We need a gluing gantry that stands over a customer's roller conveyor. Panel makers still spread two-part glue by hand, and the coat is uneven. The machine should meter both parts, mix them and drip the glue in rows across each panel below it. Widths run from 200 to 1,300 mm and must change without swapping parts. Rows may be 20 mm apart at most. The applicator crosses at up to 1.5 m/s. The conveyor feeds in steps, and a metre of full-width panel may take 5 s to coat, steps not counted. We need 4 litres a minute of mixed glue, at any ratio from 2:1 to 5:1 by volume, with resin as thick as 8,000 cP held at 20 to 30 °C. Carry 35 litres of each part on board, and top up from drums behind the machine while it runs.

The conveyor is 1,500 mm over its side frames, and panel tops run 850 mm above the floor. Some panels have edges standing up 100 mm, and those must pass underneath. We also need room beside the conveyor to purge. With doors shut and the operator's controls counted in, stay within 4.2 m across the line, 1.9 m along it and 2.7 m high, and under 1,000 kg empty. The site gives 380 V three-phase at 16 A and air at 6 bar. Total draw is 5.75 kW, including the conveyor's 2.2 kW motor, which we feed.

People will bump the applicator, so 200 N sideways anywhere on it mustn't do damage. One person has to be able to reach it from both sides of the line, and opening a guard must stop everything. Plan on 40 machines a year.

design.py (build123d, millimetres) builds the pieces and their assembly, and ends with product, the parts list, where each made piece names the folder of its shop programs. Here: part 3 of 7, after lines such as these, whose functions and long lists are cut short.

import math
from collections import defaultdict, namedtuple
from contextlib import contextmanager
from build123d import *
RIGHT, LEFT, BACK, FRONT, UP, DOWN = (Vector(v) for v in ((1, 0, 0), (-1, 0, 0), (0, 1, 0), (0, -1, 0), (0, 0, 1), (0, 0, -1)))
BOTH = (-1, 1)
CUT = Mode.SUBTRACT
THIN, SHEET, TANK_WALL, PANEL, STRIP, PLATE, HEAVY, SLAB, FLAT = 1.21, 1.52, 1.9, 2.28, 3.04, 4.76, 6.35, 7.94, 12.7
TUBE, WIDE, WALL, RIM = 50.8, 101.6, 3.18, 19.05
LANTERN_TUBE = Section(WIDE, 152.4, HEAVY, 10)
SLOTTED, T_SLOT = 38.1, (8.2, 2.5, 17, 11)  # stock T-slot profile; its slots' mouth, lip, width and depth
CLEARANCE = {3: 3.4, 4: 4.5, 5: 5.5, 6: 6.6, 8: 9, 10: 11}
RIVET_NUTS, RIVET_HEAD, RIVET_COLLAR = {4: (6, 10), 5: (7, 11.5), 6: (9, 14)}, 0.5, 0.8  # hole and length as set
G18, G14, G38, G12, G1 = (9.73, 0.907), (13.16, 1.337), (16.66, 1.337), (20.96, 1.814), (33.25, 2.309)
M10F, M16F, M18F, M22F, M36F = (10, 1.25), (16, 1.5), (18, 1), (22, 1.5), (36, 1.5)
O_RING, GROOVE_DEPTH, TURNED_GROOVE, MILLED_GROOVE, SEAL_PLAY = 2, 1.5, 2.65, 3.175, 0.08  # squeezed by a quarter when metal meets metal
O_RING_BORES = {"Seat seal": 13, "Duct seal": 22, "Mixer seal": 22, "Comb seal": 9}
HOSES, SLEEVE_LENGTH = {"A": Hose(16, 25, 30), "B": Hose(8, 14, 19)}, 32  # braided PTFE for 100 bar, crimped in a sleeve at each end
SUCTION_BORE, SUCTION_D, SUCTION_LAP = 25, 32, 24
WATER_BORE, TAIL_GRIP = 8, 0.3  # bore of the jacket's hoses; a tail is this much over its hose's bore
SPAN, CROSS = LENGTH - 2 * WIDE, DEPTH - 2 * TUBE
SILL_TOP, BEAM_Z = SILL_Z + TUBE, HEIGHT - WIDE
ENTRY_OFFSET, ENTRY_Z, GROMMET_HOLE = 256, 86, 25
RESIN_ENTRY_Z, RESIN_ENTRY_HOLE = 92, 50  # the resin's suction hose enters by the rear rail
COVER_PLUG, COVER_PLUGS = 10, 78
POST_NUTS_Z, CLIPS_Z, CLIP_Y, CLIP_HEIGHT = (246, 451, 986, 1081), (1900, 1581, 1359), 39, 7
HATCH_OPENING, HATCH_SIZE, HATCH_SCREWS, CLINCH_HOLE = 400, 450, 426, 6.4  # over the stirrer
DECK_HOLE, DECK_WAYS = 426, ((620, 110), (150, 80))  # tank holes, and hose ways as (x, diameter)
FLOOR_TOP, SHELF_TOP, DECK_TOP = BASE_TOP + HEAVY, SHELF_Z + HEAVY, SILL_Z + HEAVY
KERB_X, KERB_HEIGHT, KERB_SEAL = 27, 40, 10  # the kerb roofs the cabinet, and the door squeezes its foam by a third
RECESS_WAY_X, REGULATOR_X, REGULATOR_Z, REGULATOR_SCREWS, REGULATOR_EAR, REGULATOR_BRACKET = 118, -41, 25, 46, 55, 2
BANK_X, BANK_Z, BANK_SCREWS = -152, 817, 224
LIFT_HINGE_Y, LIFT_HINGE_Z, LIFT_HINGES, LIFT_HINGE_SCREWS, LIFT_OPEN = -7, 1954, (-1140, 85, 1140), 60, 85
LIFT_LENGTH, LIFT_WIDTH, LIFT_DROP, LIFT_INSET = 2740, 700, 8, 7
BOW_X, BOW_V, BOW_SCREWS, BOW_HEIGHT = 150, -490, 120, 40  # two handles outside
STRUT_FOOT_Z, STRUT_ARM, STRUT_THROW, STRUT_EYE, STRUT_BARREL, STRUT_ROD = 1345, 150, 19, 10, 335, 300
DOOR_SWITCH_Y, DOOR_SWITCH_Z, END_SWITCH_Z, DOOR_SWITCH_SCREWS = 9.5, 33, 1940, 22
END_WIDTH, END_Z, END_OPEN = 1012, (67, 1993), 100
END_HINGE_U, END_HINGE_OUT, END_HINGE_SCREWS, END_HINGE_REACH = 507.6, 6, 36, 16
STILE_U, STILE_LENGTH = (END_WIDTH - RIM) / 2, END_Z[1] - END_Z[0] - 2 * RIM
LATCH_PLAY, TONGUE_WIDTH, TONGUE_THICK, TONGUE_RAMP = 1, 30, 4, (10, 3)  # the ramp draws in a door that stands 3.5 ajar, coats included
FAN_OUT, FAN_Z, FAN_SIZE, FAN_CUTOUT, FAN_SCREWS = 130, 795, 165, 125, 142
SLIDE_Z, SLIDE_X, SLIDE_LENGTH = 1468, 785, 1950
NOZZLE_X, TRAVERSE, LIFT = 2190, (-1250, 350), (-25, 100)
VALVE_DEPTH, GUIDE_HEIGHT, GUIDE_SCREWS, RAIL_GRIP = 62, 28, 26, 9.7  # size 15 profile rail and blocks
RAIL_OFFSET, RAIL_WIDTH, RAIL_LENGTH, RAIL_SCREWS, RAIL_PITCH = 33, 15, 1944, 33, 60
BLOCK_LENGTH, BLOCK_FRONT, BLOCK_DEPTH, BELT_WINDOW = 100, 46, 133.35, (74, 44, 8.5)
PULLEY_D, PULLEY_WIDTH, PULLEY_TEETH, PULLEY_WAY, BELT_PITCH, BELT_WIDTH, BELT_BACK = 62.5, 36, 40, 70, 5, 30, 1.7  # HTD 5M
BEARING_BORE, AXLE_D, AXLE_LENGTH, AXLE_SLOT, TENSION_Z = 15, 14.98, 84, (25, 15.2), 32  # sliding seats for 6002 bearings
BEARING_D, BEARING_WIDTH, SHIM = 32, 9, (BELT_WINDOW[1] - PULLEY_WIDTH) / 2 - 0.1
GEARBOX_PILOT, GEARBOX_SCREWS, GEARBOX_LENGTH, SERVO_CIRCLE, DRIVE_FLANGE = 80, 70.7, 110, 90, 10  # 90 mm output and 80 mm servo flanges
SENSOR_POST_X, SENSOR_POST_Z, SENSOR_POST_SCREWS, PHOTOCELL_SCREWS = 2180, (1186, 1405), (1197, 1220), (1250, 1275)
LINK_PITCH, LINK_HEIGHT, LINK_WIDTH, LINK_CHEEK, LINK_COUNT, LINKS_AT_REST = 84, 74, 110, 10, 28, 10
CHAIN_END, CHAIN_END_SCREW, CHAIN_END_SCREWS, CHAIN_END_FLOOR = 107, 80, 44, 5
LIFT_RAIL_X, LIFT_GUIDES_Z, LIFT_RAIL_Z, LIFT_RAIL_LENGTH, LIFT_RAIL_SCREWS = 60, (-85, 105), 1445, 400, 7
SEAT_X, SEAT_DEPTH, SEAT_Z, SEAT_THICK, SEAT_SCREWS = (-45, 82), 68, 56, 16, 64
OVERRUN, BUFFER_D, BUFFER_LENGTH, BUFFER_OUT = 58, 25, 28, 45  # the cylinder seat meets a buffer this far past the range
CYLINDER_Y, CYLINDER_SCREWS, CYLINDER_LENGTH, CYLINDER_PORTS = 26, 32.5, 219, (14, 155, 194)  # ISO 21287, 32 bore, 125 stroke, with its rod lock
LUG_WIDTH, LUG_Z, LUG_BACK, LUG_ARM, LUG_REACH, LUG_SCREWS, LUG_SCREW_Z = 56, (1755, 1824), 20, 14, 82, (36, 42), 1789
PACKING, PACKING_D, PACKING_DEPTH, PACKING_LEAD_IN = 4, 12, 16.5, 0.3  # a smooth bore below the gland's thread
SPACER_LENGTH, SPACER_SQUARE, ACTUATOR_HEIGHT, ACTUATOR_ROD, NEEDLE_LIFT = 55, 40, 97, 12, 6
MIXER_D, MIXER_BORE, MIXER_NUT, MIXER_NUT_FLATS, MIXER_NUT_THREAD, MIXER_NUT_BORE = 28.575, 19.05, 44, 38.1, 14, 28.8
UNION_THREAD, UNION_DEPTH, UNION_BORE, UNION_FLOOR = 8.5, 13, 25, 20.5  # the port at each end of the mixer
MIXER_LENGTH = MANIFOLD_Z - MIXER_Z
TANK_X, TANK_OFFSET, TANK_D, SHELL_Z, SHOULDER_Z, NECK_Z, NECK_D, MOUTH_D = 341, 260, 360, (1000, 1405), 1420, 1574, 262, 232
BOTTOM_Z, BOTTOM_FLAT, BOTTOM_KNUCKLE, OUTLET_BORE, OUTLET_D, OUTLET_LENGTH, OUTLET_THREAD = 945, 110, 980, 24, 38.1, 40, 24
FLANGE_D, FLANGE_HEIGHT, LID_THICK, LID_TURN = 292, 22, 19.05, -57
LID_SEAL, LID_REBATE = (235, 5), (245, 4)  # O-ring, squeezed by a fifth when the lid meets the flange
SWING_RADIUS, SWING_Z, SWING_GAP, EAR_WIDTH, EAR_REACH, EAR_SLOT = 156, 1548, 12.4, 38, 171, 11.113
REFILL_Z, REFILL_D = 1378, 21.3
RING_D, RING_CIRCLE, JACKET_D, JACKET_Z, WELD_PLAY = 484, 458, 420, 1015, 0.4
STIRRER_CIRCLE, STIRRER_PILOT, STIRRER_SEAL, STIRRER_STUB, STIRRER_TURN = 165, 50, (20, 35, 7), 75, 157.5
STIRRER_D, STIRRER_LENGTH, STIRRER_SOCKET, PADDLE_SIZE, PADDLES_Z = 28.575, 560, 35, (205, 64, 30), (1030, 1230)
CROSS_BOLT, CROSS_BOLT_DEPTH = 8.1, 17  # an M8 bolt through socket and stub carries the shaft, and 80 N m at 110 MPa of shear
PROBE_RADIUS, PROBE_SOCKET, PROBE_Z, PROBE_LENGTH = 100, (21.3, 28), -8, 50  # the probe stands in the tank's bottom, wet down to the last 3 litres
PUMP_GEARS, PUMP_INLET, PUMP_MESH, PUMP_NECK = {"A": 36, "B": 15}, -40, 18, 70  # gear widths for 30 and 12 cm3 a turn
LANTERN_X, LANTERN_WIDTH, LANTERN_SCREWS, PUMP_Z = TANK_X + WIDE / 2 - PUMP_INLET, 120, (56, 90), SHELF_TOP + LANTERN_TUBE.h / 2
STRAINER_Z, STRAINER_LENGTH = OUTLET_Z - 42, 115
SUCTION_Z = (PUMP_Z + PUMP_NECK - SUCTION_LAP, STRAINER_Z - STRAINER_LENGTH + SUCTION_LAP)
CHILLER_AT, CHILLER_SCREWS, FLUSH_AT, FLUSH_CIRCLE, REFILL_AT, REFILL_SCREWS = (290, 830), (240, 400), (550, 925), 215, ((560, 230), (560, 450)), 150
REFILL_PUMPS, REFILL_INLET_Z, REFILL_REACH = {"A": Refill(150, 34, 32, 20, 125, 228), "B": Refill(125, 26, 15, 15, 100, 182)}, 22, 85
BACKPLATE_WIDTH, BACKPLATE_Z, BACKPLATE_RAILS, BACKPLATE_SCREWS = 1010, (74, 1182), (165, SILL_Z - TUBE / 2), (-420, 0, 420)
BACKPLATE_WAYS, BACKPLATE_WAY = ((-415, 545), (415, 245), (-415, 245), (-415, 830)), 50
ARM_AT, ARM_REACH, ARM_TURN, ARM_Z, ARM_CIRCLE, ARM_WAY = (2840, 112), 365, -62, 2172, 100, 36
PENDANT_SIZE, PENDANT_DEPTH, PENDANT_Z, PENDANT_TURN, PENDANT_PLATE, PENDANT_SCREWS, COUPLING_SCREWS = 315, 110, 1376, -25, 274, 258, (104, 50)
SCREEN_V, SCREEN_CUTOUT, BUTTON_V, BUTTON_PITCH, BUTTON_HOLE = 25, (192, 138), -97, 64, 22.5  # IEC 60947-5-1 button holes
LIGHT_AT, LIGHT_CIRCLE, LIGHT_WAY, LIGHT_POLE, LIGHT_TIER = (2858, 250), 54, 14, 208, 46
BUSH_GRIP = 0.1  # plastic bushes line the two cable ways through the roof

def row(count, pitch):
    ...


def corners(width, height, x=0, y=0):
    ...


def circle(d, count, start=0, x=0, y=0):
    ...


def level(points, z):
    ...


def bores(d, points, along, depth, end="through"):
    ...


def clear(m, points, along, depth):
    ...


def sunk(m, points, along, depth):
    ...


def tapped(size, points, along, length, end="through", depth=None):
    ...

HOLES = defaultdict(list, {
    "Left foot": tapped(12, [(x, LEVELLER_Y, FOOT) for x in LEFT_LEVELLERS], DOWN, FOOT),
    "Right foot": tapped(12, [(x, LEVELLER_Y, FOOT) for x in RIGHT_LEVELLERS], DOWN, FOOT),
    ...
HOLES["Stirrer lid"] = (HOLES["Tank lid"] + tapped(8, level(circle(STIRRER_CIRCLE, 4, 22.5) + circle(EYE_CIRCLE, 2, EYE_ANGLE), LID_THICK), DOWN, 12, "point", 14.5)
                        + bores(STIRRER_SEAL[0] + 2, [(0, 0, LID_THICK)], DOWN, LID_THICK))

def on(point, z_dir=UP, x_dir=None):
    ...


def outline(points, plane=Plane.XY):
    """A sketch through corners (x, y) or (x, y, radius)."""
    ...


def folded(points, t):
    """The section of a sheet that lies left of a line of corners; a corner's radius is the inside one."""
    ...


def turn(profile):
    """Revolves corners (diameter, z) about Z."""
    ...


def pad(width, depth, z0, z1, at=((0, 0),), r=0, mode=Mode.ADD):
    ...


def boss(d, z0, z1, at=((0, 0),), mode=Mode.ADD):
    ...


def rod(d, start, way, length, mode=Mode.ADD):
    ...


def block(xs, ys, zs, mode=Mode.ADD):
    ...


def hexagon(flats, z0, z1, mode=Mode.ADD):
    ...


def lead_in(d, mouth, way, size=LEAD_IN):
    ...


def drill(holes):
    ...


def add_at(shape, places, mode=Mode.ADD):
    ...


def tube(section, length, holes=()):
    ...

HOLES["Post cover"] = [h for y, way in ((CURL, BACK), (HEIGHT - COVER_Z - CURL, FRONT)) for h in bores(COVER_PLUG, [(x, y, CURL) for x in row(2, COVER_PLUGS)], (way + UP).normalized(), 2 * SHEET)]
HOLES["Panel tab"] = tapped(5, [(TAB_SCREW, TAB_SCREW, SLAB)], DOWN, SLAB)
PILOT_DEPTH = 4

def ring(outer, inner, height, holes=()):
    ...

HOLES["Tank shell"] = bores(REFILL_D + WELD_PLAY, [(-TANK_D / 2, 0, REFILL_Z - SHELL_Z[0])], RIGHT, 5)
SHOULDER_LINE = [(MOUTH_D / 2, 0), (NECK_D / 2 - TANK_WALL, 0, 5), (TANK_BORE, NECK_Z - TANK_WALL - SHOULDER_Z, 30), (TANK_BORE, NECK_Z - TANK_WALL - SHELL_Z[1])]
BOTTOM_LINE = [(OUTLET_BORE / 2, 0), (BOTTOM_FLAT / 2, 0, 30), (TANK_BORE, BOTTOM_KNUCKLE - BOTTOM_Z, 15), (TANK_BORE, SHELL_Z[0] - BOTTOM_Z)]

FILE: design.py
HOLES["Tank bottom"] = bores(PROBE_SOCKET[0] + 0.2, [(-PROBE_RADIUS, 0, 7)], UP, 10)


def spun(line, holes=()):
    with BuildPart() as part:
        revolve(outline(folded(line[::-1], TANK_WALL), Plane.XZ), Axis.Z)
        drill(holes)
    return part.part


def make_tank_shoulder():
    return spun(SHOULDER_LINE)


def make_tank_bottom():
    return spun(BOTTOM_LINE, HOLES["Tank bottom"])


def make_tank_flange():
    with BuildPart() as part:
        boss(FLANGE_D, 0, FLANGE_HEIGHT)
        chamfer(part.edges().filter_by(GeomType.CIRCLE), 1)
        boss(MOUTH_D, 0, FLANGE_HEIGHT, mode=CUT)
        boss(LID_REBATE[0], FLANGE_HEIGHT - LID_REBATE[1], FLANGE_HEIGHT, mode=CUT)
    return part.part


OUTLET_RELIEF = (30, 4.15)


def make_tank_outlet():
    (neck, width), d = OUTLET_RELIEF, G1[0]
    with BuildPart() as part:
        turn([(OUTLET_BORE, 0), (d - 3, 0), (d, 1.5), (d, OUTLET_THREAD - width), (neck, OUTLET_THREAD - width), (neck, OUTLET_THREAD),
              (OUTLET_D, OUTLET_THREAD), (OUTLET_D, OUTLET_LENGTH), (OUTLET_BORE, OUTLET_LENGTH)])
    return part.part


def make_tank_ring():
    return ring(RING_D, TANK_D + WELD_PLAY, PLATE, clear(6, level(circle(RING_CIRCLE, 4, 45), PLATE), DOWN, PLATE))


JACKET_HEIGHT = DECK_TOP - JACKET_Z - SLAB


def make_jacket_shell():
    return ring(JACKET_D, JACKET_D - 2 * TANK_WALL, JACKET_HEIGHT)


def make_jacket_floor():
    return ring(JACKET_D, TANK_D + WELD_PLAY, SLAB, HOLES["Jacket floor"])


def make_swing_lug():
    """Its origin is the pin; it lies against the shoulder and under the flange."""
    (r0, z0, _), (r1, z1, _) = SHOULDER_LINE[1:3]
    top, low, slope = NECK_Z - SWING_Z, -16, (r1 - r0) / (z1 - z0)
    neck = math.sqrt((r0 + TANK_WALL * (math.hypot(1, slope) - slope)) ** 2 - (SWING_GAP / 2) ** 2) - SWING_RADIUS
    with BuildPart() as part:
        extrude(outline([(neck, top), (neck + (top - low) * slope, low), (14, low, 12), (14, top, 14)]), PLATE)
        boss(CLEARANCE[8], 0, PLATE, mode=CUT)
    return part.part


def lid_outline():
    with BuildSketch() as sketch:
        Circle(FLANGE_D / 2)
        for angle in (45, 135):
            RectangleRounded(2 * EAR_REACH, EAR_WIDTH, 6, rotation=angle)
        fillet([v for v in sketch.vertices() if abs(math.hypot(v.X, v.Y) - FLANGE_D / 2) < 0.01 and abs(v.Y) > 1], 8)
    return sketch.sketch


def lid_blank():
    extrude(lid_outline(), LID_THICK)
    with BuildSketch() as slots:
        with PolarLocations(SWING_RADIUS + 15, 4, 45):
            SlotCenterToCenter(30, EAR_SLOT)
    extrude(slots.sketch, LID_THICK, mode=CUT)


def make_tank_lid():
    with BuildPart() as part:
        lid_blank()
        drill(HOLES["Tank lid"])
    return part.part


LID_SEATS = {"motor pilot": (STIRRER_PILOT, 0, PILOT_DEPTH), "seal seat": (STIRRER_SEAL[1], PILOT_DEPTH, PILOT_DEPTH + STIRRER_SEAL[2])}


def make_stirrer_lid():
    with BuildPart() as part:
        lid_blank()
        for d, top, depth in LID_SEATS.values():
            boss(d, LID_THICK - depth, LID_THICK, mode=CUT)
            lead_in(d, (0, 0, LID_THICK - top), DOWN)
        drill(HOLES["Stirrer lid"])
    return part.part


def make_stirrer_shaft():
    with BuildPart() as part:
        boss(STIRRER_D, 0, STIRRER_LENGTH)
        chamfer(part.edges().filter_by(GeomType.CIRCLE), 1)
        boss(STIRRER_SEAL[0], STIRRER_LENGTH - STIRRER_SOCKET, STIRRER_LENGTH, mode=CUT)
        drill(HOLES["Stirrer shaft"])
    return part.part


def make_stirrer_paddle():
    length, width, height = PADDLE_SIZE
    with BuildPart() as part:
        extrude(outline(folded([(-width / 2, height), (-width / 2, 0, 4), (width / 2, 0, 4), (width / 2, height)], STRIP), Plane.YZ), length / 2, both=True)
        boss(STIRRER_D + WELD_PLAY, 0, STRIP, mode=CUT)
    return part.part


HOLES["Pump lantern"] = ([h for s in BOTH for h in tapped(6, [(s * WIDE / 2, y, z) for y, z in corners(GEARBOX_SCREWS, GEARBOX_SCREWS, 0, LANTERN_WIDTH / 2)], LEFT * s, HEAVY)]
                         + tapped(6, [(x, -LANTERN_TUBE.h / 2, z) for x, z in corners(*LANTERN_SCREWS, 0, LANTERN_WIDTH / 2)], BACK, HEAVY))


def make_pump_lantern():
    with BuildPart() as part:
        add(tube(LANTERN_TUBE, LANTERN_WIDTH, HOLES["Pump lantern"]))
        rod(GEARBOX_PILOT, (-WIDE / 2, 0, LANTERN_WIDTH / 2), RIGHT, WIDE, CUT)
        for s in BOTH:
            lead_in(GEARBOX_PILOT, (s * WIDE / 2, 0, LANTERN_WIDTH / 2), LEFT * s)
    return part.part


# Control plates

def make_backplate():
    with BuildPart() as part:
        pad(BACKPLATE_WIDTH, BACKPLATE_Z[1] - BACKPLATE_Z[0], 0, PANEL, [(0, sum(BACKPLATE_Z) / 2)], r=5)
        boss(CLEARANCE[6], 0, PANEL, [(u, v) for u in BACKPLATE_SCREWS for v in BACKPLATE_RAILS], CUT)
        boss(BACKPLATE_WAY, 0, PANEL, BACKPLATE_WAYS, CUT)
        drill(HOLES["Backplate"])
    return part.part


def pendant_plate():
    pad(PENDANT_PLATE, PENDANT_PLATE, 0, PANEL, r=4)
    boss(CLEARANCE[4], 0, PANEL, corners(PENDANT_SCREWS, PENDANT_SCREWS), CUT)


def make_pendant_face():
    with BuildPart() as part:
        pendant_plate()
        pad(*SCREEN_CUTOUT, 0, PANEL, [(0, SCREEN_V)], r=1, mode=CUT)
        boss(BUTTON_HOLE, 0, PANEL, [(x, BUTTON_V) for x in row(4, BUTTON_PITCH)], CUT)
    return part.part


def make_pendant_back():
    with BuildPart() as part:
        pendant_plate()
    return part.part


# Standard fasteners

CAP_HEADS = {4: (7, 3), 5: (8.5, 4), 6: (10, 5), 8: (13, 6)}  # ISO 4762: head, key
BUTTON_HEADS = {4: (7.6, 2.2, 2.5), 5: (9.5, 2.75, 3), 6: (10.5, 3.3, 4), 10: (17.5, 5.5, 6)}  # ISO 7380: head, height, key
NUTS = {4: (7, 3.2), 5: (8, 4.7), 6: (10, 5.2), 8: (13, 6.8), 10: (16, 5), 12: (18, 10.8)}  # ISO 4032, M10 ISO 4035: flats, height


def make_cap_screw(m, length):
    head, key = CAP_HEADS[m]
    with BuildPart() as part:
        turn([(0, -length), (m, -length), (m, 0), (head, 0), (head, m), (0, m)])
        hexagon(key, 0.45 * m, m, CUT)
    return part.part


def make_button_screw(m, length):
    head, height, key = BUTTON_HEADS[m]
    with BuildPart() as part:
        turn([(0, -length), (m, -length), (m, 0), (head, 0), (head, 0.3 * height), (head / 2, height), (0, height)])
        hexagon(key, 0.4 * height, height, CUT)
    return part.part


def make_set_screw(m, length):
    with BuildPart() as part:
        boss(m, -length, 0)
        hexagon(m / 2, -m / 2, 0, CUT)
    return part.part


def make_nut(m):
    with BuildPart() as part:
        hexagon(NUTS[m][0], 0, NUTS[m][1])
        boss(m, 0, NUTS[m][1], mode=CUT)
    return part.part


def make_lock_nut():
    with BuildPart() as part:
        add(make_nut(8))
        turn([(8, NUTS[8][1]), (12.2, NUTS[8][1]), (10.4, 9.2), (8, 9.2)])
    return part.part


def make_clinch_nut():
    with BuildPart() as part:
        turn([(5, -0.9), (CLINCH_HOLE, -0.9), (CLINCH_HOLE, 0), (8.7, 0), (8.7, 2), (5, 2)])
    return part.part


def make_rivet_nut(m, wall=WALL):
    """As set, with its collar upset behind the wall."""
    (d, length), collar = RIVET_NUTS[m], -wall - RIVET_COLLAR
    with BuildPart() as part:
        turn([(d - 1, 0), (d + 2 * RIVET_HEAD, 0), (d, -RIVET_HEAD), (d, -wall), (d + 2, -wall), (d + 2, collar), (d, collar), (d, -length),
              (m, -length), (m, collar), (d - 1, collar)])
    return part.part


def make_plate_rivet_nut():
    return make_rivet_nut(5, PANEL)


def o_ring(bore, cord):
    with BuildPart() as part:
        Torus((bore + cord) / 2, cord / 2)
    return part.part


def make_glue_seal(name):
    return o_ring(O_RING_BORES[name], O_RING)


def make_lid_seal():
    return o_ring(*LID_SEAL)


def make_levelling_bolt():
    with BuildPart() as part:
        hexagon(18, 0, 7.5)
        boss(12, -60, 0)
    return part.part


def make_dowel(d, length):
    with BuildPart() as part:
        boss(d, 0, length)
        chamfer(part.edges().filter_by(GeomType.CIRCLE), 0.4)
    return part.part


def make_washer():
    return ring(20, 10.5, 2)


def make_strut_pivot():
    with BuildPart() as part:
        turn([(0, -8), (6, -8), (6, 0), (8, 0), (8, STRUT_EYE), (13, STRUT_EYE), (13, STRUT_EYE + 5.5), (0, STRUT_EYE + 5.5)])
        hexagon(4, STRUT_EYE + 2, STRUT_EYE + 5.5, CUT)
    return part.part


def make_ring_nut():
    with BuildPart() as part:
        hexagon(27, 0, 5)
        boss(M22F[0], 0, 5, mode=CUT)
    return part.part


def grommet(hole, wall):
    with BuildPart() as part:
        turn([(hole - 5, 2), (hole + 4, 2), (hole + 4, 0), (hole, 0), (hole, -wall), (hole + 1.4, -wall), (hole - 1, -wall - 3), (hole - 5, -wall - 3)])
    return part.part


def roof_bush(hole):
    with BuildPart() as part:
        turn([(hole - 4, -2), (hole + 4, -2), (hole + 4, 0), (hole + BUSH_GRIP, 0), (hole + BUSH_GRIP, SLAB - 2), (hole - 1, SLAB + SHEET), (hole - 4, SLAB + SHEET)])
    return part.part


def make_light_way_bush():
    return roof_bush(LIGHT_WAY)


def make_arm_way_bush():
    return roof_bush(ARM_WAY)


def make_rail_grommet():
    return grommet(GROMMET_HOLE, WALL)


def make_wide_rail_grommet():
    return grommet(RESIN_ENTRY_HOLE, WALL)


def make_recess_grommet():
    return grommet(GROMMET_HOLE, SHEET)


def make_backplate_grommet():
    return grommet(BACKPLATE_WAY, PANEL)


def make_wide_deck_grommet():
    return grommet(DECK_WAYS[0][1], HEAVY)


def make_narrow_deck_grommet():
    return grommet(DECK_WAYS[1][1], HEAVY)


def make_cover_plug():
    barb = -SHEET - 0.5
    with BuildPart() as part:
        turn([(0, 1.5), (COVER_PLUG + 1, 1.5), (COVER_PLUG + 4, 0), (COVER_PLUG, 0), (COVER_PLUG, barb), (COVER_PLUG + 1.2, barb), (COVER_PLUG - 1, barb - 3), (0, barb - 3)])
    return part.part


def make_cable_clip():
    with BuildPart() as part:
        pad(14, 14, 0, 2, r=1)
        pad(10, 8, 2, CLIP_HEIGHT + 5, r=1)
        rod(4, (0, -7, CLIP_HEIGHT), BACK, 14, CUT)
    return part.part


def make_slot_nut():
    with BuildPart() as part:
        pad(T_SLOT[2] - 1, 16, 0, 4, r=1)
        boss(4, 0, 4, mode=CUT)
    return part.part


def make_kerb_seal():
    with BuildPart() as part:
        pad(KERB_SEAL, END_WIDTH, 0, KERB_SEAL)
    return part.part


def make_backplate_skirt():
    """Closes the plate's edges to the posts and the floor plate."""
    half = [(CROSS / 2, FLOOR_TOP), (CROSS / 2, BACKPLATE_Z[1]), (CROSS / 2 - 20, BACKPLATE_Z[1]), (CROSS / 2 - 20, FLOOR_TOP + 20)]
    with BuildPart() as part:
        extrude(outline(half + [(-u, v) for u, v in half[::-1]]), 3)
    return part.part


def make_lantern_cap():
    w, h, wall, r = LANTERN_TUBE
    with BuildPart() as part:
        pad(w, h, 0, 4, r=r)
        pad(w - 2 * wall + 1, h - 2 * wall + 1, -12, 0, r=r - wall)
        pad(w - 2 * wall - 5, h - 2 * wall - 5, -12, 0, r=2, mode=CUT)
    return part.part


# Door fittings

LIFT_LEAF = BEAM_Z - TUBE / 2 - LIFT_HINGE_Z


def make_lift_hinge_base():
    with BuildPart() as part:
        block((-42, 42), (2, 7), (6.5, 27))
        for s in BOTH:
            rod(12, (s * 20, 0, 0), RIGHT * s, 22)
            block((s * 20, s * 42), (2, 7), (0, 7))
        rod(6, (-20, 0, 0), RIGHT, 40)
        drill(clear(5, [(x, 2, LIFT_LEAF) for x in row(2, LIFT_HINGE_SCREWS)], BACK, 5))
    return part.part


def make_lift_hinge_leaf():
    with BuildPart() as part:
        block((-42, 42), (-7, -2), (-27, -6.5))
        rod(12, (-19.9, 0, 0), RIGHT, 39.8)
        block((-19.9, 19.9), (-7, -2), (-7, 0))
        rod(6.1, (-20, 0, 0), RIGHT, 40, CUT)
        drill(clear(5, [(x, -2, -LIFT_DROP - RIM / 2) for x in row(2, LIFT_HINGE_SCREWS)], FRONT, 5))
    return part.part


def make_end_hinge_base():
    with BuildPart() as part:
        block((-6, -1), (6, 26), (-26, 26))
        for s in BOTH:
            boss(11, s * 12, s * 32)
            block((-6, -1), (0, 7), (s * 12, s * 26))
            with Locations(Rot(0, 0, END_OPEN) * Pos(-3.5, -8, s * 29.25)):
                Box(5, 16, 5.5)  # the door stops on this lug
        boss(5, -12, 12)
        drill(clear(5, [(-1, END_HINGE_REACH, z) for z in row(2, END_HINGE_SCREWS)], LEFT, 5))
    return part.part


def make_end_hinge_leaf():
    with BuildPart() as part:
        block((-6, -1), (-20, -6), (-26, 26))
        boss(11, -11.9, 11.9)
        block((-6, -1), (-7, 0), (-11.9, 11.9))
        boss(5.1, -12, 12, mode=CUT)
        drill(clear(5, [(-1, STILE_U - END_HINGE_U, z) for z in row(2, END_HINGE_SCREWS)], LEFT, 5))
    return part.part


LATCH_GRIP = SHEET + RIM + PLATE + LATCH_PLAY


def make_latch_housing():
    with BuildPart() as part:
        pad(32, 156, 0, 5, [(0, -57)], r=8)
        boss(17, 5, 9, [(0, -122)])  # lock cylinder
        pad(2, 8, 3, 9, [(0, -122)], mode=CUT)
        boss(M22F[0], 0.1 - LATCH_GRIP, 0)
        boss(10.1, -LATCH_GRIP, 5, mode=CUT)
    return part.part


def make_latch_handle():
    with BuildPart() as part:
        pad(20, 125, 5.1, 12, [(0, -48)], r=6)
        boss(10, -LATCH_GRIP, 6)
        pad(7, 7, -LATCH_GRIP - 3.8, -LATCH_GRIP)
        boss(5, -LATCH_GRIP - 3.8, 8.2 - LATCH_GRIP, mode=CUT)
    return part.part


def make_latch_tongue():
    (run, rise), edge = TONGUE_RAMP, TONGUE_WIDTH / 2
    with BuildPart() as part:
        pad(68, TONGUE_WIDTH, 0, TONGUE_THICK, [(22, 0)], r=3)
        for s in BOTH:
            extrude(outline([(s * (edge - run), TONGUE_THICK), (s * edge, TONGUE_THICK - rise), (s * edge, TONGUE_THICK)], Plane.YZ.offset(36)), 20, both=True, mode=CUT)
        pad(7.05, 7.05, 0, TONGUE_THICK, mode=CUT)
    return part.part


def make_door_keys():
    """They hang from their ring's top."""
    with BuildPart() as part:
        with BuildSketch():
            with Locations((0, -11), (0, -31)):
                Circle(11)
            with Locations((0, -11)):
                Circle(9, mode=CUT)
            with Locations((0, -53)):
                RectangleRounded(7, 28, 2)
        extrude(amount=1, both=True)
    return part.part


def make_key_cord():
    return o_ring(2 * KEY_LOOP - 2, 2)


def make_bow_handle():
    half = BOW_SCREWS / 2 - 5
    with BuildPart() as part:
        extrude(outline(folded([(-half, 0), (-half, BOW_HEIGHT - 10, 8), (half, BOW_HEIGHT - 10, 8), (half, 0)], 10), Plane.XZ), 9, both=True)
        boss(5, 0, 12, [(x, 0) for x in row(2, BOW_SCREWS)], CUT)
    return part.part


def strut_ends(angle):
    """Foot and head of a gas strut, in the plane x = 0, with the door open by this angle."""
    head = Vector(0, STRUT_THROW, -STRUT_ARM).rotate(Axis.X, -angle) + Vector(0, LIFT_HINGE_Y, LIFT_HINGE_Z)
    return Vector(0, TUBE / 2, STRUT_FOOT_Z), head


def strut_length(angle):
    foot_pin, head_pin = strut_ends(angle)
    return (head_pin - foot_pin).length


def strut_eye(z):
    rod(18, (0.1 - STRUT_EYE / 2, 0, 0), RIGHT, STRUT_EYE - 0.2)
    boss(9, 0, z)
    rod(8.1, (-STRUT_EYE / 2, 0, 0), RIGHT, STRUT_EYE, CUT)


def make_strut_barrel():
    with BuildPart() as part:
        turn([(0, 20), (18, 20), (18, 68), (22, 70), (22, STRUT_BARREL), (0, STRUT_BARREL)])
        strut_eye(21)
        boss(18, 80, strut_length(LIFT_OPEN) - STRUT_ROD + 10, mode=CUT)
        boss(10.1, 80, STRUT_BARREL, mode=CUT)
    return part.part


def make_strut_rod():
    with BuildPart() as part:
        boss(10, -STRUT_ROD, -30)
        boss(17.9, -STRUT_ROD, 10 - STRUT_ROD)
        strut_eye(-31)
    return part.part


def make_locking_strut_rod():
    """Its tube catches on the barrel's end when the door is fully open."""
    end = STRUT_BARREL - strut_length(LIFT_OPEN) + 1
    with BuildPart() as part:
        boss(27, end, -36)
        boss(24, end, -40, mode=CUT)
        add(make_strut_rod())
    return part.part


def make_door_buffer():
    with BuildPart() as part:
        turn([(0, 0), (14, 0), (11, LIFT_INSET - LIFT_HINGE_Y), (0, LIFT_INSET - LIFT_HINGE_Y)])
    return part.part


def grille():
    pad(FAN_SIZE, FAN_SIZE, 0, 10, r=5)
    pad(FAN_SIZE - 14, 6, 7, 10, [(0, y) for y in row(12, 11.5)], mode=CUT)
    for y in row(10, 11.5):
        extrude(outline([(y - 3, 7), (y + 3, 7), (y + 10, 0), (y + 4, 0)], Plane.YZ), 58, both=True, mode=CUT)
    boss(4, 0, 9.2, corners(FAN_SCREWS, FAN_SCREWS), CUT)


def make_exit_filter():
    with BuildPart() as part:
        grille()
    return part.part


def make_filter_fan():
    with BuildPart() as part:
        grille()
        pad(122, 122, -42, 0, r=6)
        boss(116, -42, 0, mode=CUT)
        boss(48, -42, -6)
        pad(118, 6, -42, -38)
        with PolarLocations(38, 5):
            with Locations(Pos(0, 0, -21) * Rot(35, 0, 0)):
                Box(34, 30, 1.5)
    return part.part


# Guides and drives

RAIL_SIDE = [(7.5, 0), (7.5, 6), (5.5, 8), (5.5, 10), (7.5, 12), (7.5, 15)]


def rail_section(play=0):
    side = [(y + play, z + play * (z == 15)) for y, z in RAIL_SIDE]
    return outline(side + [(-y, z) for y, z in side[::-1]], Plane.YZ)


def profile_rail(length, screws):
    with BuildPart() as part:
        extrude(rail_section(), length / 2, both=True)
        boss(CLEARANCE[4], 0, 15, [(x, 0) for x in row(screws, RAIL_PITCH)], CUT)
        boss(7.5, RAIL_GRIP, 15, [(x, 0) for x in row(screws, RAIL_PITCH)], CUT)
    return part.part


def make_traverse_rail():
    return profile_rail(RAIL_LENGTH, RAIL_SCREWS)


def make_lift_rail():
    return profile_rail(LIFT_RAIL_LENGTH, LIFT_RAIL_SCREWS)


def make_guide_block():
    with BuildPart() as part:
        pad(39.4, 34, 4.3, GUIDE_HEIGHT)
        pad(61.4, 33, 4.8, GUIDE_HEIGHT - 1)
        extrude(rail_section(0.04), 31, both=True, mode=CUT)
        boss(4, GUIDE_HEIGHT - 6, GUIDE_HEIGHT, corners(GUIDE_SCREWS, GUIDE_SCREWS), CUT)
    return part.part


def toothed_pulley():
    half = PULLEY_WIDTH / 2
    with BuildSketch() as teeth:
        Circle(PULLEY_D / 2)
        with PolarLocations(PULLEY_D / 2 - 0.6, PULLEY_TEETH):
            Circle(1.55, mode=CUT)
    extrude(teeth.sketch, half - 2, both=True)
    for s in BOTH:
        boss(68, s * (half - 2), s * half)


def keyed_bore(z0, z1):
    boss(20, z0, z1, mode=CUT)
    pad(6, 12.8, z0, z1, [(0, 6.4)], mode=CUT)  # DIN 6885 keyway 6 x 6


def keyed_shaft(z0):
    boss(20, z0, 40)
    pad(6, 12.5, 10, 38, [(0, 6.25)])


def make_drive_pulley():
    with BuildPart() as part:
        toothed_pulley()
        boss(40, -36, -PULLEY_WIDTH / 2)
        keyed_bore(-36, PULLEY_WIDTH / 2)
        rod(6, (0, 0, -27), RIGHT, 20, CUT)
    return part.part


def make_idler_pulley():
    with BuildPart() as part:
        toothed_pulley()
        boss(28, -9, 9, mode=CUT)
        for s in BOTH:
            boss(31.98, s * 9, s * PULLEY_WIDTH / 2, mode=CUT)
    return part.part


def make_bearing_inner_ring():
    return ring(20.4, BEARING_BORE, BEARING_WIDTH)


def make_bearing_outer_ring():
    return ring(BEARING_D, 20.5, BEARING_WIDTH)


def make_idler_spacer():
    return ring(20, BEARING_BORE + 0.1, PULLEY_WIDTH - 18)


def make_idler_shim():
    return ring(20, BEARING_BORE + 0.1, SHIM)

PULLEYS_X = (SLIDE_X - BLOCK_LENGTH / 2, SLIDE_X + SLIDE_LENGTH + BLOCK_LENGTH / 2)


def make_toothed_belt():
    with BuildPart() as part:
        with BuildSketch():
            SlotCenterToCenter(PULLEYS_X[1] - PULLEYS_X[0], PULLEY_D + 2 * BELT_BACK)
            SlotCenterToCenter(PULLEYS_X[1] - PULLEYS_X[0], PULLEY_D, mode=CUT)
        extrude(amount=BELT_WIDTH / 2, both=True)
    return part.part


def square_flange():
    """The 90 mm flange of gearboxes and pumps; its face is z = 0 and the shaft points up."""
    pad(90, 90, -DRIVE_FLANGE, 0, r=7)
    boss(GEARBOX_PILOT - 0.04, 0, 3)
    boss(CLEARANCE[6], -DRIVE_FLANGE, 0, corners(GEARBOX_SCREWS, GEARBOX_SCREWS), CUT)


HUB_SCREW = Vector(14, 5, 18 - GEARBOX_LENGTH)  # draws the sun's slit hub onto the motor shaft


def make_gearbox_housing():
    with BuildPart() as part:
        square_flange()
        boss(79, -70, -DRIVE_FLANGE)
        with BuildSketch(Plane.XY.offset(-GEARBOX_LENGTH)):
            RectangleRounded(80, 80, 6, rotation=45)
        extrude(amount=GEARBOX_LENGTH - 70)
        boss(25.1, -30, 3, mode=CUT)
        boss(64, -64, -30, mode=CUT)
        boss(40.1, -GEARBOX_LENGTH, -64, mode=CUT)
        boss(70, -GEARBOX_LENGTH, 4 - GEARBOX_LENGTH, mode=CUT)
        boss(5, -GEARBOX_LENGTH, 14 - GEARBOX_LENGTH, circle(SERVO_CIRCLE, 4), CUT)
        rod(9, HUB_SCREW, BACK, 60, CUT)
    return part.part


def make_gearbox_carrier():
    with BuildPart() as part:
        keyed_shaft(0)
        boss(25, -31, 4)
        boss(30, 3.1, 5)
        boss(62, -40, -30.1)
        boss(24, -60, -40, circle(38, 3))
    return part.part


def make_gearbox_sun():
    with BuildPart() as part:
        boss(13.5, -66, -41)
        boss(40, 6 - GEARBOX_LENGTH, -66)
        boss(19, -GEARBOX_LENGTH, 36 - GEARBOX_LENGTH, mode=CUT)
        block((0, 21), (-0.75, 0.75), (-GEARBOX_LENGTH, 34 - GEARBOX_LENGTH), CUT)
        rod(8, HUB_SCREW, BACK, 20, CUT)
        rod(CLEARANCE[4], HUB_SCREW, FRONT, HUB_SCREW.Y, CUT)
        rod(4, HUB_SCREW, FRONT, 26, CUT)
    return part.part


SERVO_PLUGS = (-80, -116)


def make_servo_stator(length=130):
    with BuildPart() as part:
        pad(80, 80, -100, 0, r=6)
        pad(20, 20, -100, -DRIVE_FLANGE, corners(72, 72), r=5, mode=CUT)
        boss(69.96, 0, 3)
        boss(72, -length, -100)  # cap over the encoder, and over the brake if there is one
        for z in SERVO_PLUGS:
            block((-11, 11), (30, 54), (z - 10, z + 10))
        boss(CLEARANCE[5], -DRIVE_FLANGE, 0, circle(SERVO_CIRCLE, 4, 45), CUT)
        boss(19.1, -120, 3, mode=CUT)
        boss(43, -85.1, -19.9, mode=CUT)
    return part.part


def make_brake_servo_stator():
    return make_servo_stator(142)


def make_servo_rotor():
    with BuildPart() as part:
        boss(19, -118, 35)
        boss(42, -85, -20)
    return part.part


def make_end_buffer():
    with BuildPart() as part:
        boss(BUFFER_D, 0, BUFFER_LENGTH)
        boss(6, -10, 0)
    return part.part


def make_proximity_switch():
    with BuildPart() as part:
        pad(18, 40, 0, 10, [(0, -8)], r=2)
        drill(sunk(4, [(0, y, 10) for y in row(2, 12)], DOWN, 10))
    return part.part


def small_sensor(width, length, screws):
    with BuildPart() as part:
        pad(width, length, 0, 12, r=2)
        boss(CLEARANCE[4], 0, 12, [(0, y) for y in row(2, screws)], CUT)
    return part.part


def make_door_switch():
    return small_sensor(28, 50, DOOR_SWITCH_SCREWS)


def make_photocell():
    return small_sensor(22, 38, PHOTOCELL_SCREWS[1] - PHOTOCELL_SCREWS[0])


def make_barrel_sensor():
    with BuildPart() as part:
        boss(M18F[0], -45, 8)
        hexagon(24, 0, 4)
        boss(13, 7, 8, mode=CUT)
    return part.part


def make_sensor_nut():
    with BuildPart() as part:
        hexagon(24, 0, 4)
        boss(M18F[0], 0, 4, mode=CUT)
    return part.part


def make_lift_cylinder():
    with BuildPart() as part:
        pad(43, 43, 0, CYLINDER_LENGTH, r=9)
        pad(47, 47, 0, 28, r=5)
        pad(47, 47, CYLINDER_PORTS[1] - 14, CYLINDER_LENGTH, r=5)
        rod(24, (0, 0, CYLINDER_PORTS[2]), LEFT, 31)  # rod lock
        for z in CYLINDER_PORTS:
            rod(12, (-23, 0, z), LEFT, 14)
        boss(30, CYLINDER_LENGTH, CYLINDER_LENGTH + 18)
        boss(32, 35, 35 + 24 + LIFT[1] - LIFT[0], mode=CUT)
        boss(12.1, 40, CYLINDER_LENGTH + 18, mode=CUT)
        boss(6, 0, 16, corners(CYLINDER_SCREWS, CYLINDER_SCREWS), CUT)
    return part.part


ROD_SHOULDER = LUG_Z[1] - LUG_ARM - SLIDE_Z - SEAT_Z - SEAT_THICK


def make_lift_piston():
    with BuildPart() as part:
        boss(31.9, 35 - LIFT[0], 59 - LIFT[0])
        boss(12, 59 - LIFT[0], ROD_SHOULDER)
        boss(10, ROD_SHOULDER, ROD_SHOULDER + 22)
    return part.part


# Cable chain

def chain_cheeks(span, inner=None, outer=None):
    """Side plates over a span of x, with a half-thick round end inside at one pivot and outside at the other."""
    edge, half = LINK_WIDTH / 2, LINK_CHEEK / 2
    for s in BOTH:
        block(span, (s * edge, s * (edge - LINK_CHEEK)), (-LINK_HEIGHT / 2, LINK_HEIGHT / 2))
        for x, own, other, way, bore in ((inner, edge - LINK_CHEEK, edge, 1, 22.2), (outer, edge, edge - LINK_CHEEK, -1, 28)):
            if x is not None:
                rod(LINK_HEIGHT - 0.2, (x, s * own, 0), BACK * (s * way), half - 0.1)
                rod(LINK_HEIGHT + 2, (x, s * other, 0), FRONT * (s * way), half + 0.1, CUT)
                rod(bore, (x, s * own, 0), BACK * (s * way), half, CUT)


def make_chain_link():
    with BuildPart() as part:
        chain_cheeks((15, LINK_PITCH - 15), 0, LINK_PITCH)
        for s in BOTH:
            pad(18, LINK_WIDTH - 2 * LINK_CHEEK, s * (LINK_HEIGHT / 2 - 9), s * (LINK_HEIGHT / 2 - 4), [(LINK_PITCH / 2, 0)])
    return part.part


def chain_end(side):
    face = side * (LINK_HEIGHT / 2 + 0.4)
    with BuildPart() as part:
        chain_cheeks((side * 15, side * CHAIN_END), *((0, None) if side > 0 else (None, 0)))
        block((side * 50, side * CHAIN_END), (-LINK_WIDTH / 2, LINK_WIDTH / 2), (face, face - side * CHAIN_END_FLOOR))
        boss(CLEARANCE[6], face, face - side * CHAIN_END_FLOOR, [(side * CHAIN_END_SCREW, y) for y in row(2, CHAIN_END_SCREWS)], CUT)
        for s in BOTH:
            block((side * 52, side * (CHAIN_END - 8)), (s * LINK_WIDTH / 2, s * (LINK_WIDTH / 2 - 4)), (-28, 28), CUT)
    return part.part


def make_chain_anchor():
    return chain_end(-1)


def make_chain_driver():
    return chain_end(1)


def make_chain_pin():
    with BuildPart() as part:
        turn([(0, 0.5), (28, 0.5), (28, -4.9), (22, -4.9), (22, -LINK_CHEEK), (0, -LINK_CHEEK)])
    return part.part


# Valves and fittings

def make_valve_cylinder():
    with BuildPart() as part:
        pad(52, 52, 0, ACTUATOR_HEIGHT, r=4)
        pad(5, 6, 0, ACTUATOR_HEIGHT, corners(16, 52), mode=CUT)
        rod(12, (25, 0, 12), RIGHT, 22)
        boss(12, 12, 30, [(41, 0)])
        drill(sunk(5, level(corners(SPACER_SQUARE, SPACER_SQUARE), ACTUATOR_HEIGHT), DOWN, ACTUATOR_HEIGHT))
        boss(16.1, 0, 20, mode=CUT)
        boss(40, 19, 35 + NEEDLE_LIFT, mode=CUT)
        boss(32, 35, 85, mode=CUT)
    return part.part


def make_valve_piston():
    with BuildPart() as part:
        boss(16, -ACTUATOR_ROD, 20)
        boss(39.9, 20, 35)
        boss(6, -ACTUATOR_ROD, 2, mode=CUT)
    return part.part


def make_valve_spacer():
    with BuildPart() as part:
        hexagon(10, 0, SPACER_LENGTH)
        boss(5, -8, 0)
        boss(5, SPACER_LENGTH - 12, SPACER_LENGTH, mode=CUT)
    return part.part


def make_needle_packing():
    return ring(PACKING_D + 0.4, 7.5, PACKING)


def hose_elbow(size, reach, tail, rise, bore, sleeve=0, grip=10):
    """A swivel elbow: the thread points down from z = 0, and the hose tail along x."""
    with BuildPart() as part:
        boss(size[0], -grip, reach)
        hexagon(size[0] + 5, 0, 8)
        pad(tail + 4, tail + 4, reach - tail / 2 - 2, reach + tail / 2 + 2, r=4)
        rod(tail, (0, 0, reach), RIGHT, rise)
        if sleeve:
            rod(sleeve, (rise, 0, reach), LEFT, SLEEVE_LENGTH)
        boss(bore, -grip, reach + bore / 2 + 0.5, mode=CUT)
        rod(bore - 0.5, (0, 0, reach), RIGHT, rise, CUT)
    return part.part


RESIN_REACH, HARDENER_REACH, ELBOW_RISE = 90, 26, 58


def make_resin_elbow():
    return hose_elbow(G38, RESIN_REACH, 24, ELBOW_RISE, 11, HOSES["A"].sleeve)


def make_hardener_elbow():
    return hose_elbow(G38, HARDENER_REACH, 16, ELBOW_RISE, 7, HOSES["B"].sleeve)


HOSE_END = 10 + SLEEVE_LENGTH


def make_hose_end(line):
    hose = HOSES[line]
    with BuildPart() as part:
        boss(G12[0], -10, 0)
        hexagon(27, 0, HOSE_END - SLEEVE_LENGTH)
        boss(hose.sleeve, HOSE_END - SLEEVE_LENGTH, HOSE_END)
        boss(hose.bore - 2, -10, HOSE_END, mode=CUT)
    return part.part


def make_duct_plug():
    with BuildPart() as part:
        turn([(0, -10), (G14[0], -10), (G14[0], 0), (18, 0), (18, 3), (0, 3)])
        hexagon(6, -3, 3, CUT)
    return part.part


def make_air_elbow():
    return hose_elbow(G14, 24, 14, 26, 7)


def make_water_nipple():
    with BuildPart() as part:
        boss(G14[0], -8, 0)
        hexagon(17, 0, 7)
        boss(WATER_BORE + TAIL_GRIP, 7, 30)
        boss(WATER_BORE - 2, -8, 30, mode=CUT)
    return part.part


def make_return_nipple():
    """Its standpipe takes the water, and the air, from the top of the jacket."""
    top = JACKET_Z - DECK_TOP + 6
    with BuildPart() as part:
        add(make_water_nipple())
        boss(10, top, -8)
        boss(8, top, -8, mode=CUT)
    return part.part


def make_blanket_regulator():
    with BuildPart() as part:
        boss(G14[0], -10, 10)
        hexagon(17, 0, 8)
        pad(25, 25, 10, 38, r=3)
        boss(20, 38, 58)
        rod(12, (0, 0, 24), RIGHT, 26)
    return part.part


def make_flush_valve():
    with BuildPart() as part:
        boss(G14[0], -10, 20)
        hexagon(19, 0, 8)
        pad(28, 28, 20, 80, r=3)
        rod(10, (0, 0, 68), RIGHT, 30)
    return part.part


def make_flush_actuator():
    with BuildPart() as part:
        pad(30, 30, 80, 132, r=3)
        rod(10, (0, 0, 108), RIGHT, 30)
    return part.part


def make_mixer_element():
    count, d = 18, MIXER_BORE - 0.3
    length = MIXER_LENGTH + 2 * UNION_FLOOR - 1
    with BuildPart() as part:
        step = (length - 12) / count
        for k in range(count):
            pad(*((d - 0.4, 1.5) if k % 2 else (1.5, d - 0.4)), 5 + k * step, 7 + (k + 1) * step)
        add_at(ring(d, d - 2, 8), [(0, 0, 0), (0, 0, length - 8)])
    return part.part


# Tank fittings and pumps

def make_swing_bolt():
    with BuildPart() as part:
        rod(20, (0, -6, 0), BACK, 12)
        boss(10, 0, 95)
        rod(8.2, (0, -6, 0), BACK, 12, CUT)
    return part.part


def make_lid_knob():
    with BuildPart() as part:
        turn([(0, 0), (30, 0), (30, 8), (22, 12), (22, 28), (64, 34, 5), (64, 52, 10), (0, 58)])
        boss(16, 25, 60, circle(72, 6), CUT)
        boss(10, 0, 34, mode=CUT)
    return part.part


def make_relief_valve():
    with BuildPart() as part:
        turn([(0, -12), (G14[0], -12), (G14[0], 30), (20, 34), (20, 78), (24, 78), (24, 92), (12, 100), (12, 114), (0, 114)])
        hexagon(18, 0, 10)
    return part.part


def make_pressure_gauge():
    with BuildPart() as part:
        boss(G14[0], -12, 25)
        hexagon(17, 0, 10)
        rod(50, (-9, 0, 44), RIGHT, 24)
        rod(44, (13, 0, 44), RIGHT, 2, CUT)
    return part.part


def make_level_sensor():
    with BuildPart() as part:
        boss(M18F[0], -24, 34)
        hexagon(19.5, 0, 5)
    return part.part


def make_temperature_probe():
    with BuildPart() as part:
        boss(G14[0], -12, 34)
        hexagon(17, 0, 10)
        boss(6, -PROBE_LENGTH, -12)
    return part.part


def make_probe_socket():
    return ring(PROBE_SOCKET[0], G14[0], PROBE_SOCKET[1])


def make_lifting_eye():
    with BuildPart() as part:
        turn([(0, -10), (8, -10), (8, 0), (20, 0), (18, 7), (0, 7)])
        with Locations(on((0, 0, 20), BACK)):
            Torus(14, 4)
    return part.part


def make_refill_elbow(line):
    tail = REFILL_PUMPS[line].outlet
    with BuildPart() as part:
        boss(REFILL_D, -6, 42)
        rod(tail + TAIL_GRIP, (0, 0, 30), RIGHT, 36)
        boss(16, -6, 39, mode=CUT)
        rod(tail - 5, (0, 0, 30), RIGHT, 36, CUT)
    return part.part


def make_stirrer_motor():
    with BuildPart() as part:
        turn([(0, -PILOT_DEPTH), (STIRRER_PILOT - 0.05, -PILOT_DEPTH), (STIRRER_PILOT - 0.05, 0), (184, 0), (184, 10), (120, 10), (120, 80), (128, 80), (128, 232),
              (148, 232), (148, 288, 14), (0, 288)])
        with BuildSketch(Plane.XY.offset(92)):
            with PolarLocations(67, 28):
                Rectangle(11, 4)
        extrude(amount=140)
        block((55, 100), (-38, 38), (125, 205))  # terminal box
        for x, y in circle(2, 4, 20):
            rod(8, (72 * x, 72 * y, 242), Vector(x, y), 5)  # screws of the fan cowl
        boss(CLEARANCE[8], 0, 10, circle(STIRRER_CIRCLE, 4, 45), CUT)
        boss(STIRRER_SEAL[0] + 0.1, -PILOT_DEPTH, 225, mode=CUT)
        boss(71, 109.9, 200.1, mode=CUT)
        boss(140, 238, 280, mode=CUT)
        pad(90, 6, 279, 288, [(0, y) for y in row(6, 13)], mode=CUT)
    return part.part


def make_stirrer_rotor():
    with BuildPart() as part:
        boss(STIRRER_SEAL[0] - 0.02, -STIRRER_STUB, 220)
        boss(70, 110, 200)
        rod(CROSS_BOLT, (-STIRRER_D / 2, 0, STIRRER_SOCKET - STIRRER_STUB - CROSS_BOLT_DEPTH), RIGHT, STIRRER_D, CUT)
    return part.part


def make_shaft_seal():
    bore, outer, width = STIRRER_SEAL
    return ring(outer + 0.3, bore - 0.8, width)


def make_ball_valve():
    with BuildPart() as part:
        hexagon(41, -20, 0)
        turn([(0, -20), (40, -20), (52, -28), (52, -52), (40, -60), (G1[0], -60), (G1[0], -76), (0, -76)])
        rod(14, (0, 0, -40), RIGHT, 44)
        block((42, 46), (-10, 10), (-130, -28))
        boss(G1[0], -18, 0, mode=CUT)
        boss(OUTLET_BORE, -76, 0, mode=CUT)
    return part.part


def make_strainer():
    with BuildPart() as part:
        hexagon(41, -20, 0)
        boss(40, -85, -20)
        boss(SUCTION_BORE, -STRAINER_LENGTH, -85)
        rod(32, (0, 0, -42), Vector(-1, 0, -1).normalized(), 62)
        boss(G1[0], -18, 0, mode=CUT)
        boss(OUTLET_BORE, -80, 0, mode=CUT)
        boss(SUCTION_BORE - 5, -STRAINER_LENGTH, 0, mode=CUT)
    return part.part


def make_suction_hose():
    return ring(SUCTION_D, SUCTION_BORE - 0.4, SUCTION_Z[1] - SUCTION_Z[0])  # pushed over both tails


def make_hose_clamp():
    """Drawn tight, sunk into the hose."""
    with BuildPart() as part:
        boss(SUCTION_D + 1, -4.5, 4.5)
        rod(9, (SUCTION_D / 2 + 4.5, -9, 0), BACK, 22)
        boss(SUCTION_D - 0.8, -4.5, 4.5, mode=CUT)
    return part.part


def pump_back(gears):
    return PUMP_INLET - gears / 2 - 36


def pump_body(gears):
    back = pump_back(gears)
    with BuildPart() as part:
        square_flange()
        pad(100, 58, back, -DRIVE_FLANGE, [(PUMP_MESH, 0)], r=20)
        pad(102, 60, PUMP_INLET - gears / 2, PUMP_INLET + gears / 2, [(PUMP_MESH, 0)], r=21)
        boss(13, back - 8, back, corners(64, 34, PUMP_MESH))
        rod(SUCTION_BORE, (PUMP_MESH, 20, PUMP_INLET), BACK, PUMP_NECK - 20)
        rod(22, (60, 0, back + 18), RIGHT, 36)  # relief valve
        boss(20.1, back + 25, 3, mode=CUT)
        boss(42.2, PUMP_INLET - gears / 2 - 0.05, PUMP_INLET + gears / 2 + 0.05, [(0, 0), (2 * PUMP_MESH, 0)], CUT)
        rod(SUCTION_BORE - 5, (PUMP_MESH, 0, PUMP_INLET), BACK, PUMP_NECK, CUT)
        boss(12, back, PUMP_INLET, [(PUMP_MESH, 0)], CUT)
        boss(G12[0], back, back + 11, [(PUMP_MESH, 0)], CUT)
        rod(G14[0], (PUMP_MESH, 29, back + 14), FRONT, 12, CUT)
        rod(5, (PUMP_MESH, 29, back + 14), FRONT, 29, CUT)
    return part.part


def pump_shaft(gears):
    with BuildPart() as part:
        keyed_shaft(PUMP_INLET - gears / 2 - 10)
        boss(42, PUMP_INLET - gears / 2, PUMP_INLET + gears / 2)
        boss(6, PUMP_INLET - gears / 2, PUMP_INLET + gears / 2, circle(38, 12), CUT)
    return part.part


def make_resin_pump():
    return pump_body(PUMP_GEARS["A"])


def make_resin_pump_shaft():
    return pump_shaft(PUMP_GEARS["A"])


def make_hardener_pump():
    return pump_body(PUMP_GEARS["B"])


def make_hardener_pump_shaft():
    return pump_shaft(PUMP_GEARS["B"])


COUPLING_GRIPS = row(2, 48)


def make_pump_coupling():
    with BuildPart() as part:
        turn([(0, -39), (55, -39), (55, -9), (50, -9), (50, 9), (55, 9), (55, 39), (0, 39)])
        keyed_bore(-39, 39)
        drill(bores(6, [(0, 0, z) for z in COUPLING_GRIPS], RIGHT, 28))
    return part.part


def make_pressure_sensor():
    with BuildPart() as part:
        boss(G14[0], -10, 0)
        hexagon(22, 0, 10)
        boss(21, 10, 60)
    return part.part


def make_temperature_unit():
    with BuildPart() as part:
        pad(280, 430, 0, 3, r=8)
        pad(280, 360, 3, 350, r=10)
        for z in range(60, 280, 24):
            block((-100, 100), (177, 180), (z, z + 10), CUT)
        boss(14, 350, 370, [(x, -140) for x in row(2, 120)])
        boss(CLEARANCE[6], 0, 3, corners(*CHILLER_SCREWS), CUT)
    return part.part


def make_flush_tank():
    with BuildPart() as part:
        turn([(0, 0), (235, 0), (235, 3), (190, 3), (190, 310, 50), (0, 310), (0, 308), (186, 308, 48), (186, 5), (0, 5)])
        boss(14, 309, 335, [(0, y) for y in row(2, 50)])
        filler, slant = Vector(0, 72, 287), Vector(0, 1, 1).normalized()  # the filler neck and its cap lean toward the service door
        rod(44, filler, slant, 45)
        rod(54, filler + slant * 45, slant, 16)
        boss(CLEARANCE[6], 0, 3, circle(FLUSH_CIRCLE, 3, 30), CUT)
    return part.part


def diaphragm_pump(size):
    with BuildPart() as part:
        pad(130, 175, 0, 3, r=8)
        pad(60, 70, 3, size.middle + 50, r=8)
        for s in BOTH:
            rod(size.chamber, (s * 30, 0, size.middle), RIGHT * s, 34)
            boss(size.riser, 3, size.outlet_z + size.riser / 2, [(s * (61 - size.riser / 2), 0)])
        for d, z in ((size.inlet, REFILL_INLET_Z), (size.outlet, size.outlet_z)):
            rod(d, (-REFILL_REACH, 0, z), RIGHT, 140)
        rod(12, (0, 0, size.middle), BACK, 50)
        boss(CLEARANCE[6], 0, 3, [(0, y) for y in row(2, REFILL_SCREWS)], CUT)
    return part.part


def make_refill_pump():
    return diaphragm_pump(REFILL_PUMPS["B"])


def make_resin_refill_pump():
    return diaphragm_pump(REFILL_PUMPS["A"])


# Air

REGULATOR_OUT, BOWL_LATCH = 42, ((-5, 5), (-29, -23), (-52, -27))


def make_filter_regulator():
    """Its ports lie on x; its bracket reaches back along y."""
    with BuildPart() as part:
        pad(56, 56, -26, 26, r=8)
        turn([(0, -140), (14, -140), (14, -128), (46, -124, 12), (48, -60), (52, -58), (52, -26), (44, 26), (40, 36), (0, 36)])
        extrude(outline(folded([(0, 34), (REGULATOR_OUT, 34, 2), (REGULATOR_OUT, REGULATOR_EAR + 9)], REGULATOR_BRACKET), Plane.YZ), REGULATOR_SCREWS / 2 + 8, both=True)
        block(*BOWL_LATCH, CUT)
        with PolarLocations(24, 10):
            with Locations((0, 0, -90)):
                Box(5, 5, 38, mode=CUT)
        for s in BOTH:
            rod(G14[0], (s * 28, 0, 0), LEFT * s, 12, CUT)
            rod(CLEARANCE[5], (s * REGULATOR_SCREWS / 2, REGULATOR_OUT, REGULATOR_EAR), FRONT, REGULATOR_BRACKET, CUT)
        rod(G14[0], (8, -28, 4), BACK, 10, CUT)
    return part.part


def make_bowl_latch():
    with BuildPart() as part:
        block(*BOWL_LATCH)
        chamfer(part.faces().sort_by(Axis.Y)[0].edges(), 1.5)
    return part.part


def make_regulator_collar():
    return ring(42, 24, 8)


def make_regulator_knob():
    with BuildPart() as part:
        turn([(0, 0), (24, 0), (24, 8), (34, 8), (30, 42, 3), (0, 42)])
    return part.part


def make_pressure_switch():
    with BuildPart() as part:
        boss(G14[0], -8, 0)
        pad(30, 30, 0, 22, r=2)
        pad(24, 14, 21, 22, [(0, 4)], mode=CUT)
    return part.part


BANK_VALVES, BANK_RISE, BANK_DEPTH = row(9, 23), 16, 60
BLANKET_PORT, BRANCH_HEIGHT, BRANCH_PITCH = (BANK_VALVES[7], BANK_RISE, BANK_DEPTH), 30, 12  # one work port feeds both tanks
BANK_INLET, DUMP_LENGTH, DUMP_COIL = (-124, BANK_RISE + 15, 14), 66, (55, 0, 36)


def make_solenoid_bank():
    with BuildPart() as part:
        pad(248, 60, 0, 28, [(0, BANK_RISE)], r=3)
        pad(20, 90, 28, BANK_DEPTH, [(x, BANK_RISE) for x in BANK_VALVES], r=2)
        boss(10, 0, 16, [(x, 0) for x in row(2, BANK_SCREWS)], CUT)
        rod(G14[0], BANK_INLET, RIGHT, 12, CUT)
        rod(G18[0], BLANKET_PORT, DOWN, 8, CUT)
    return part.part
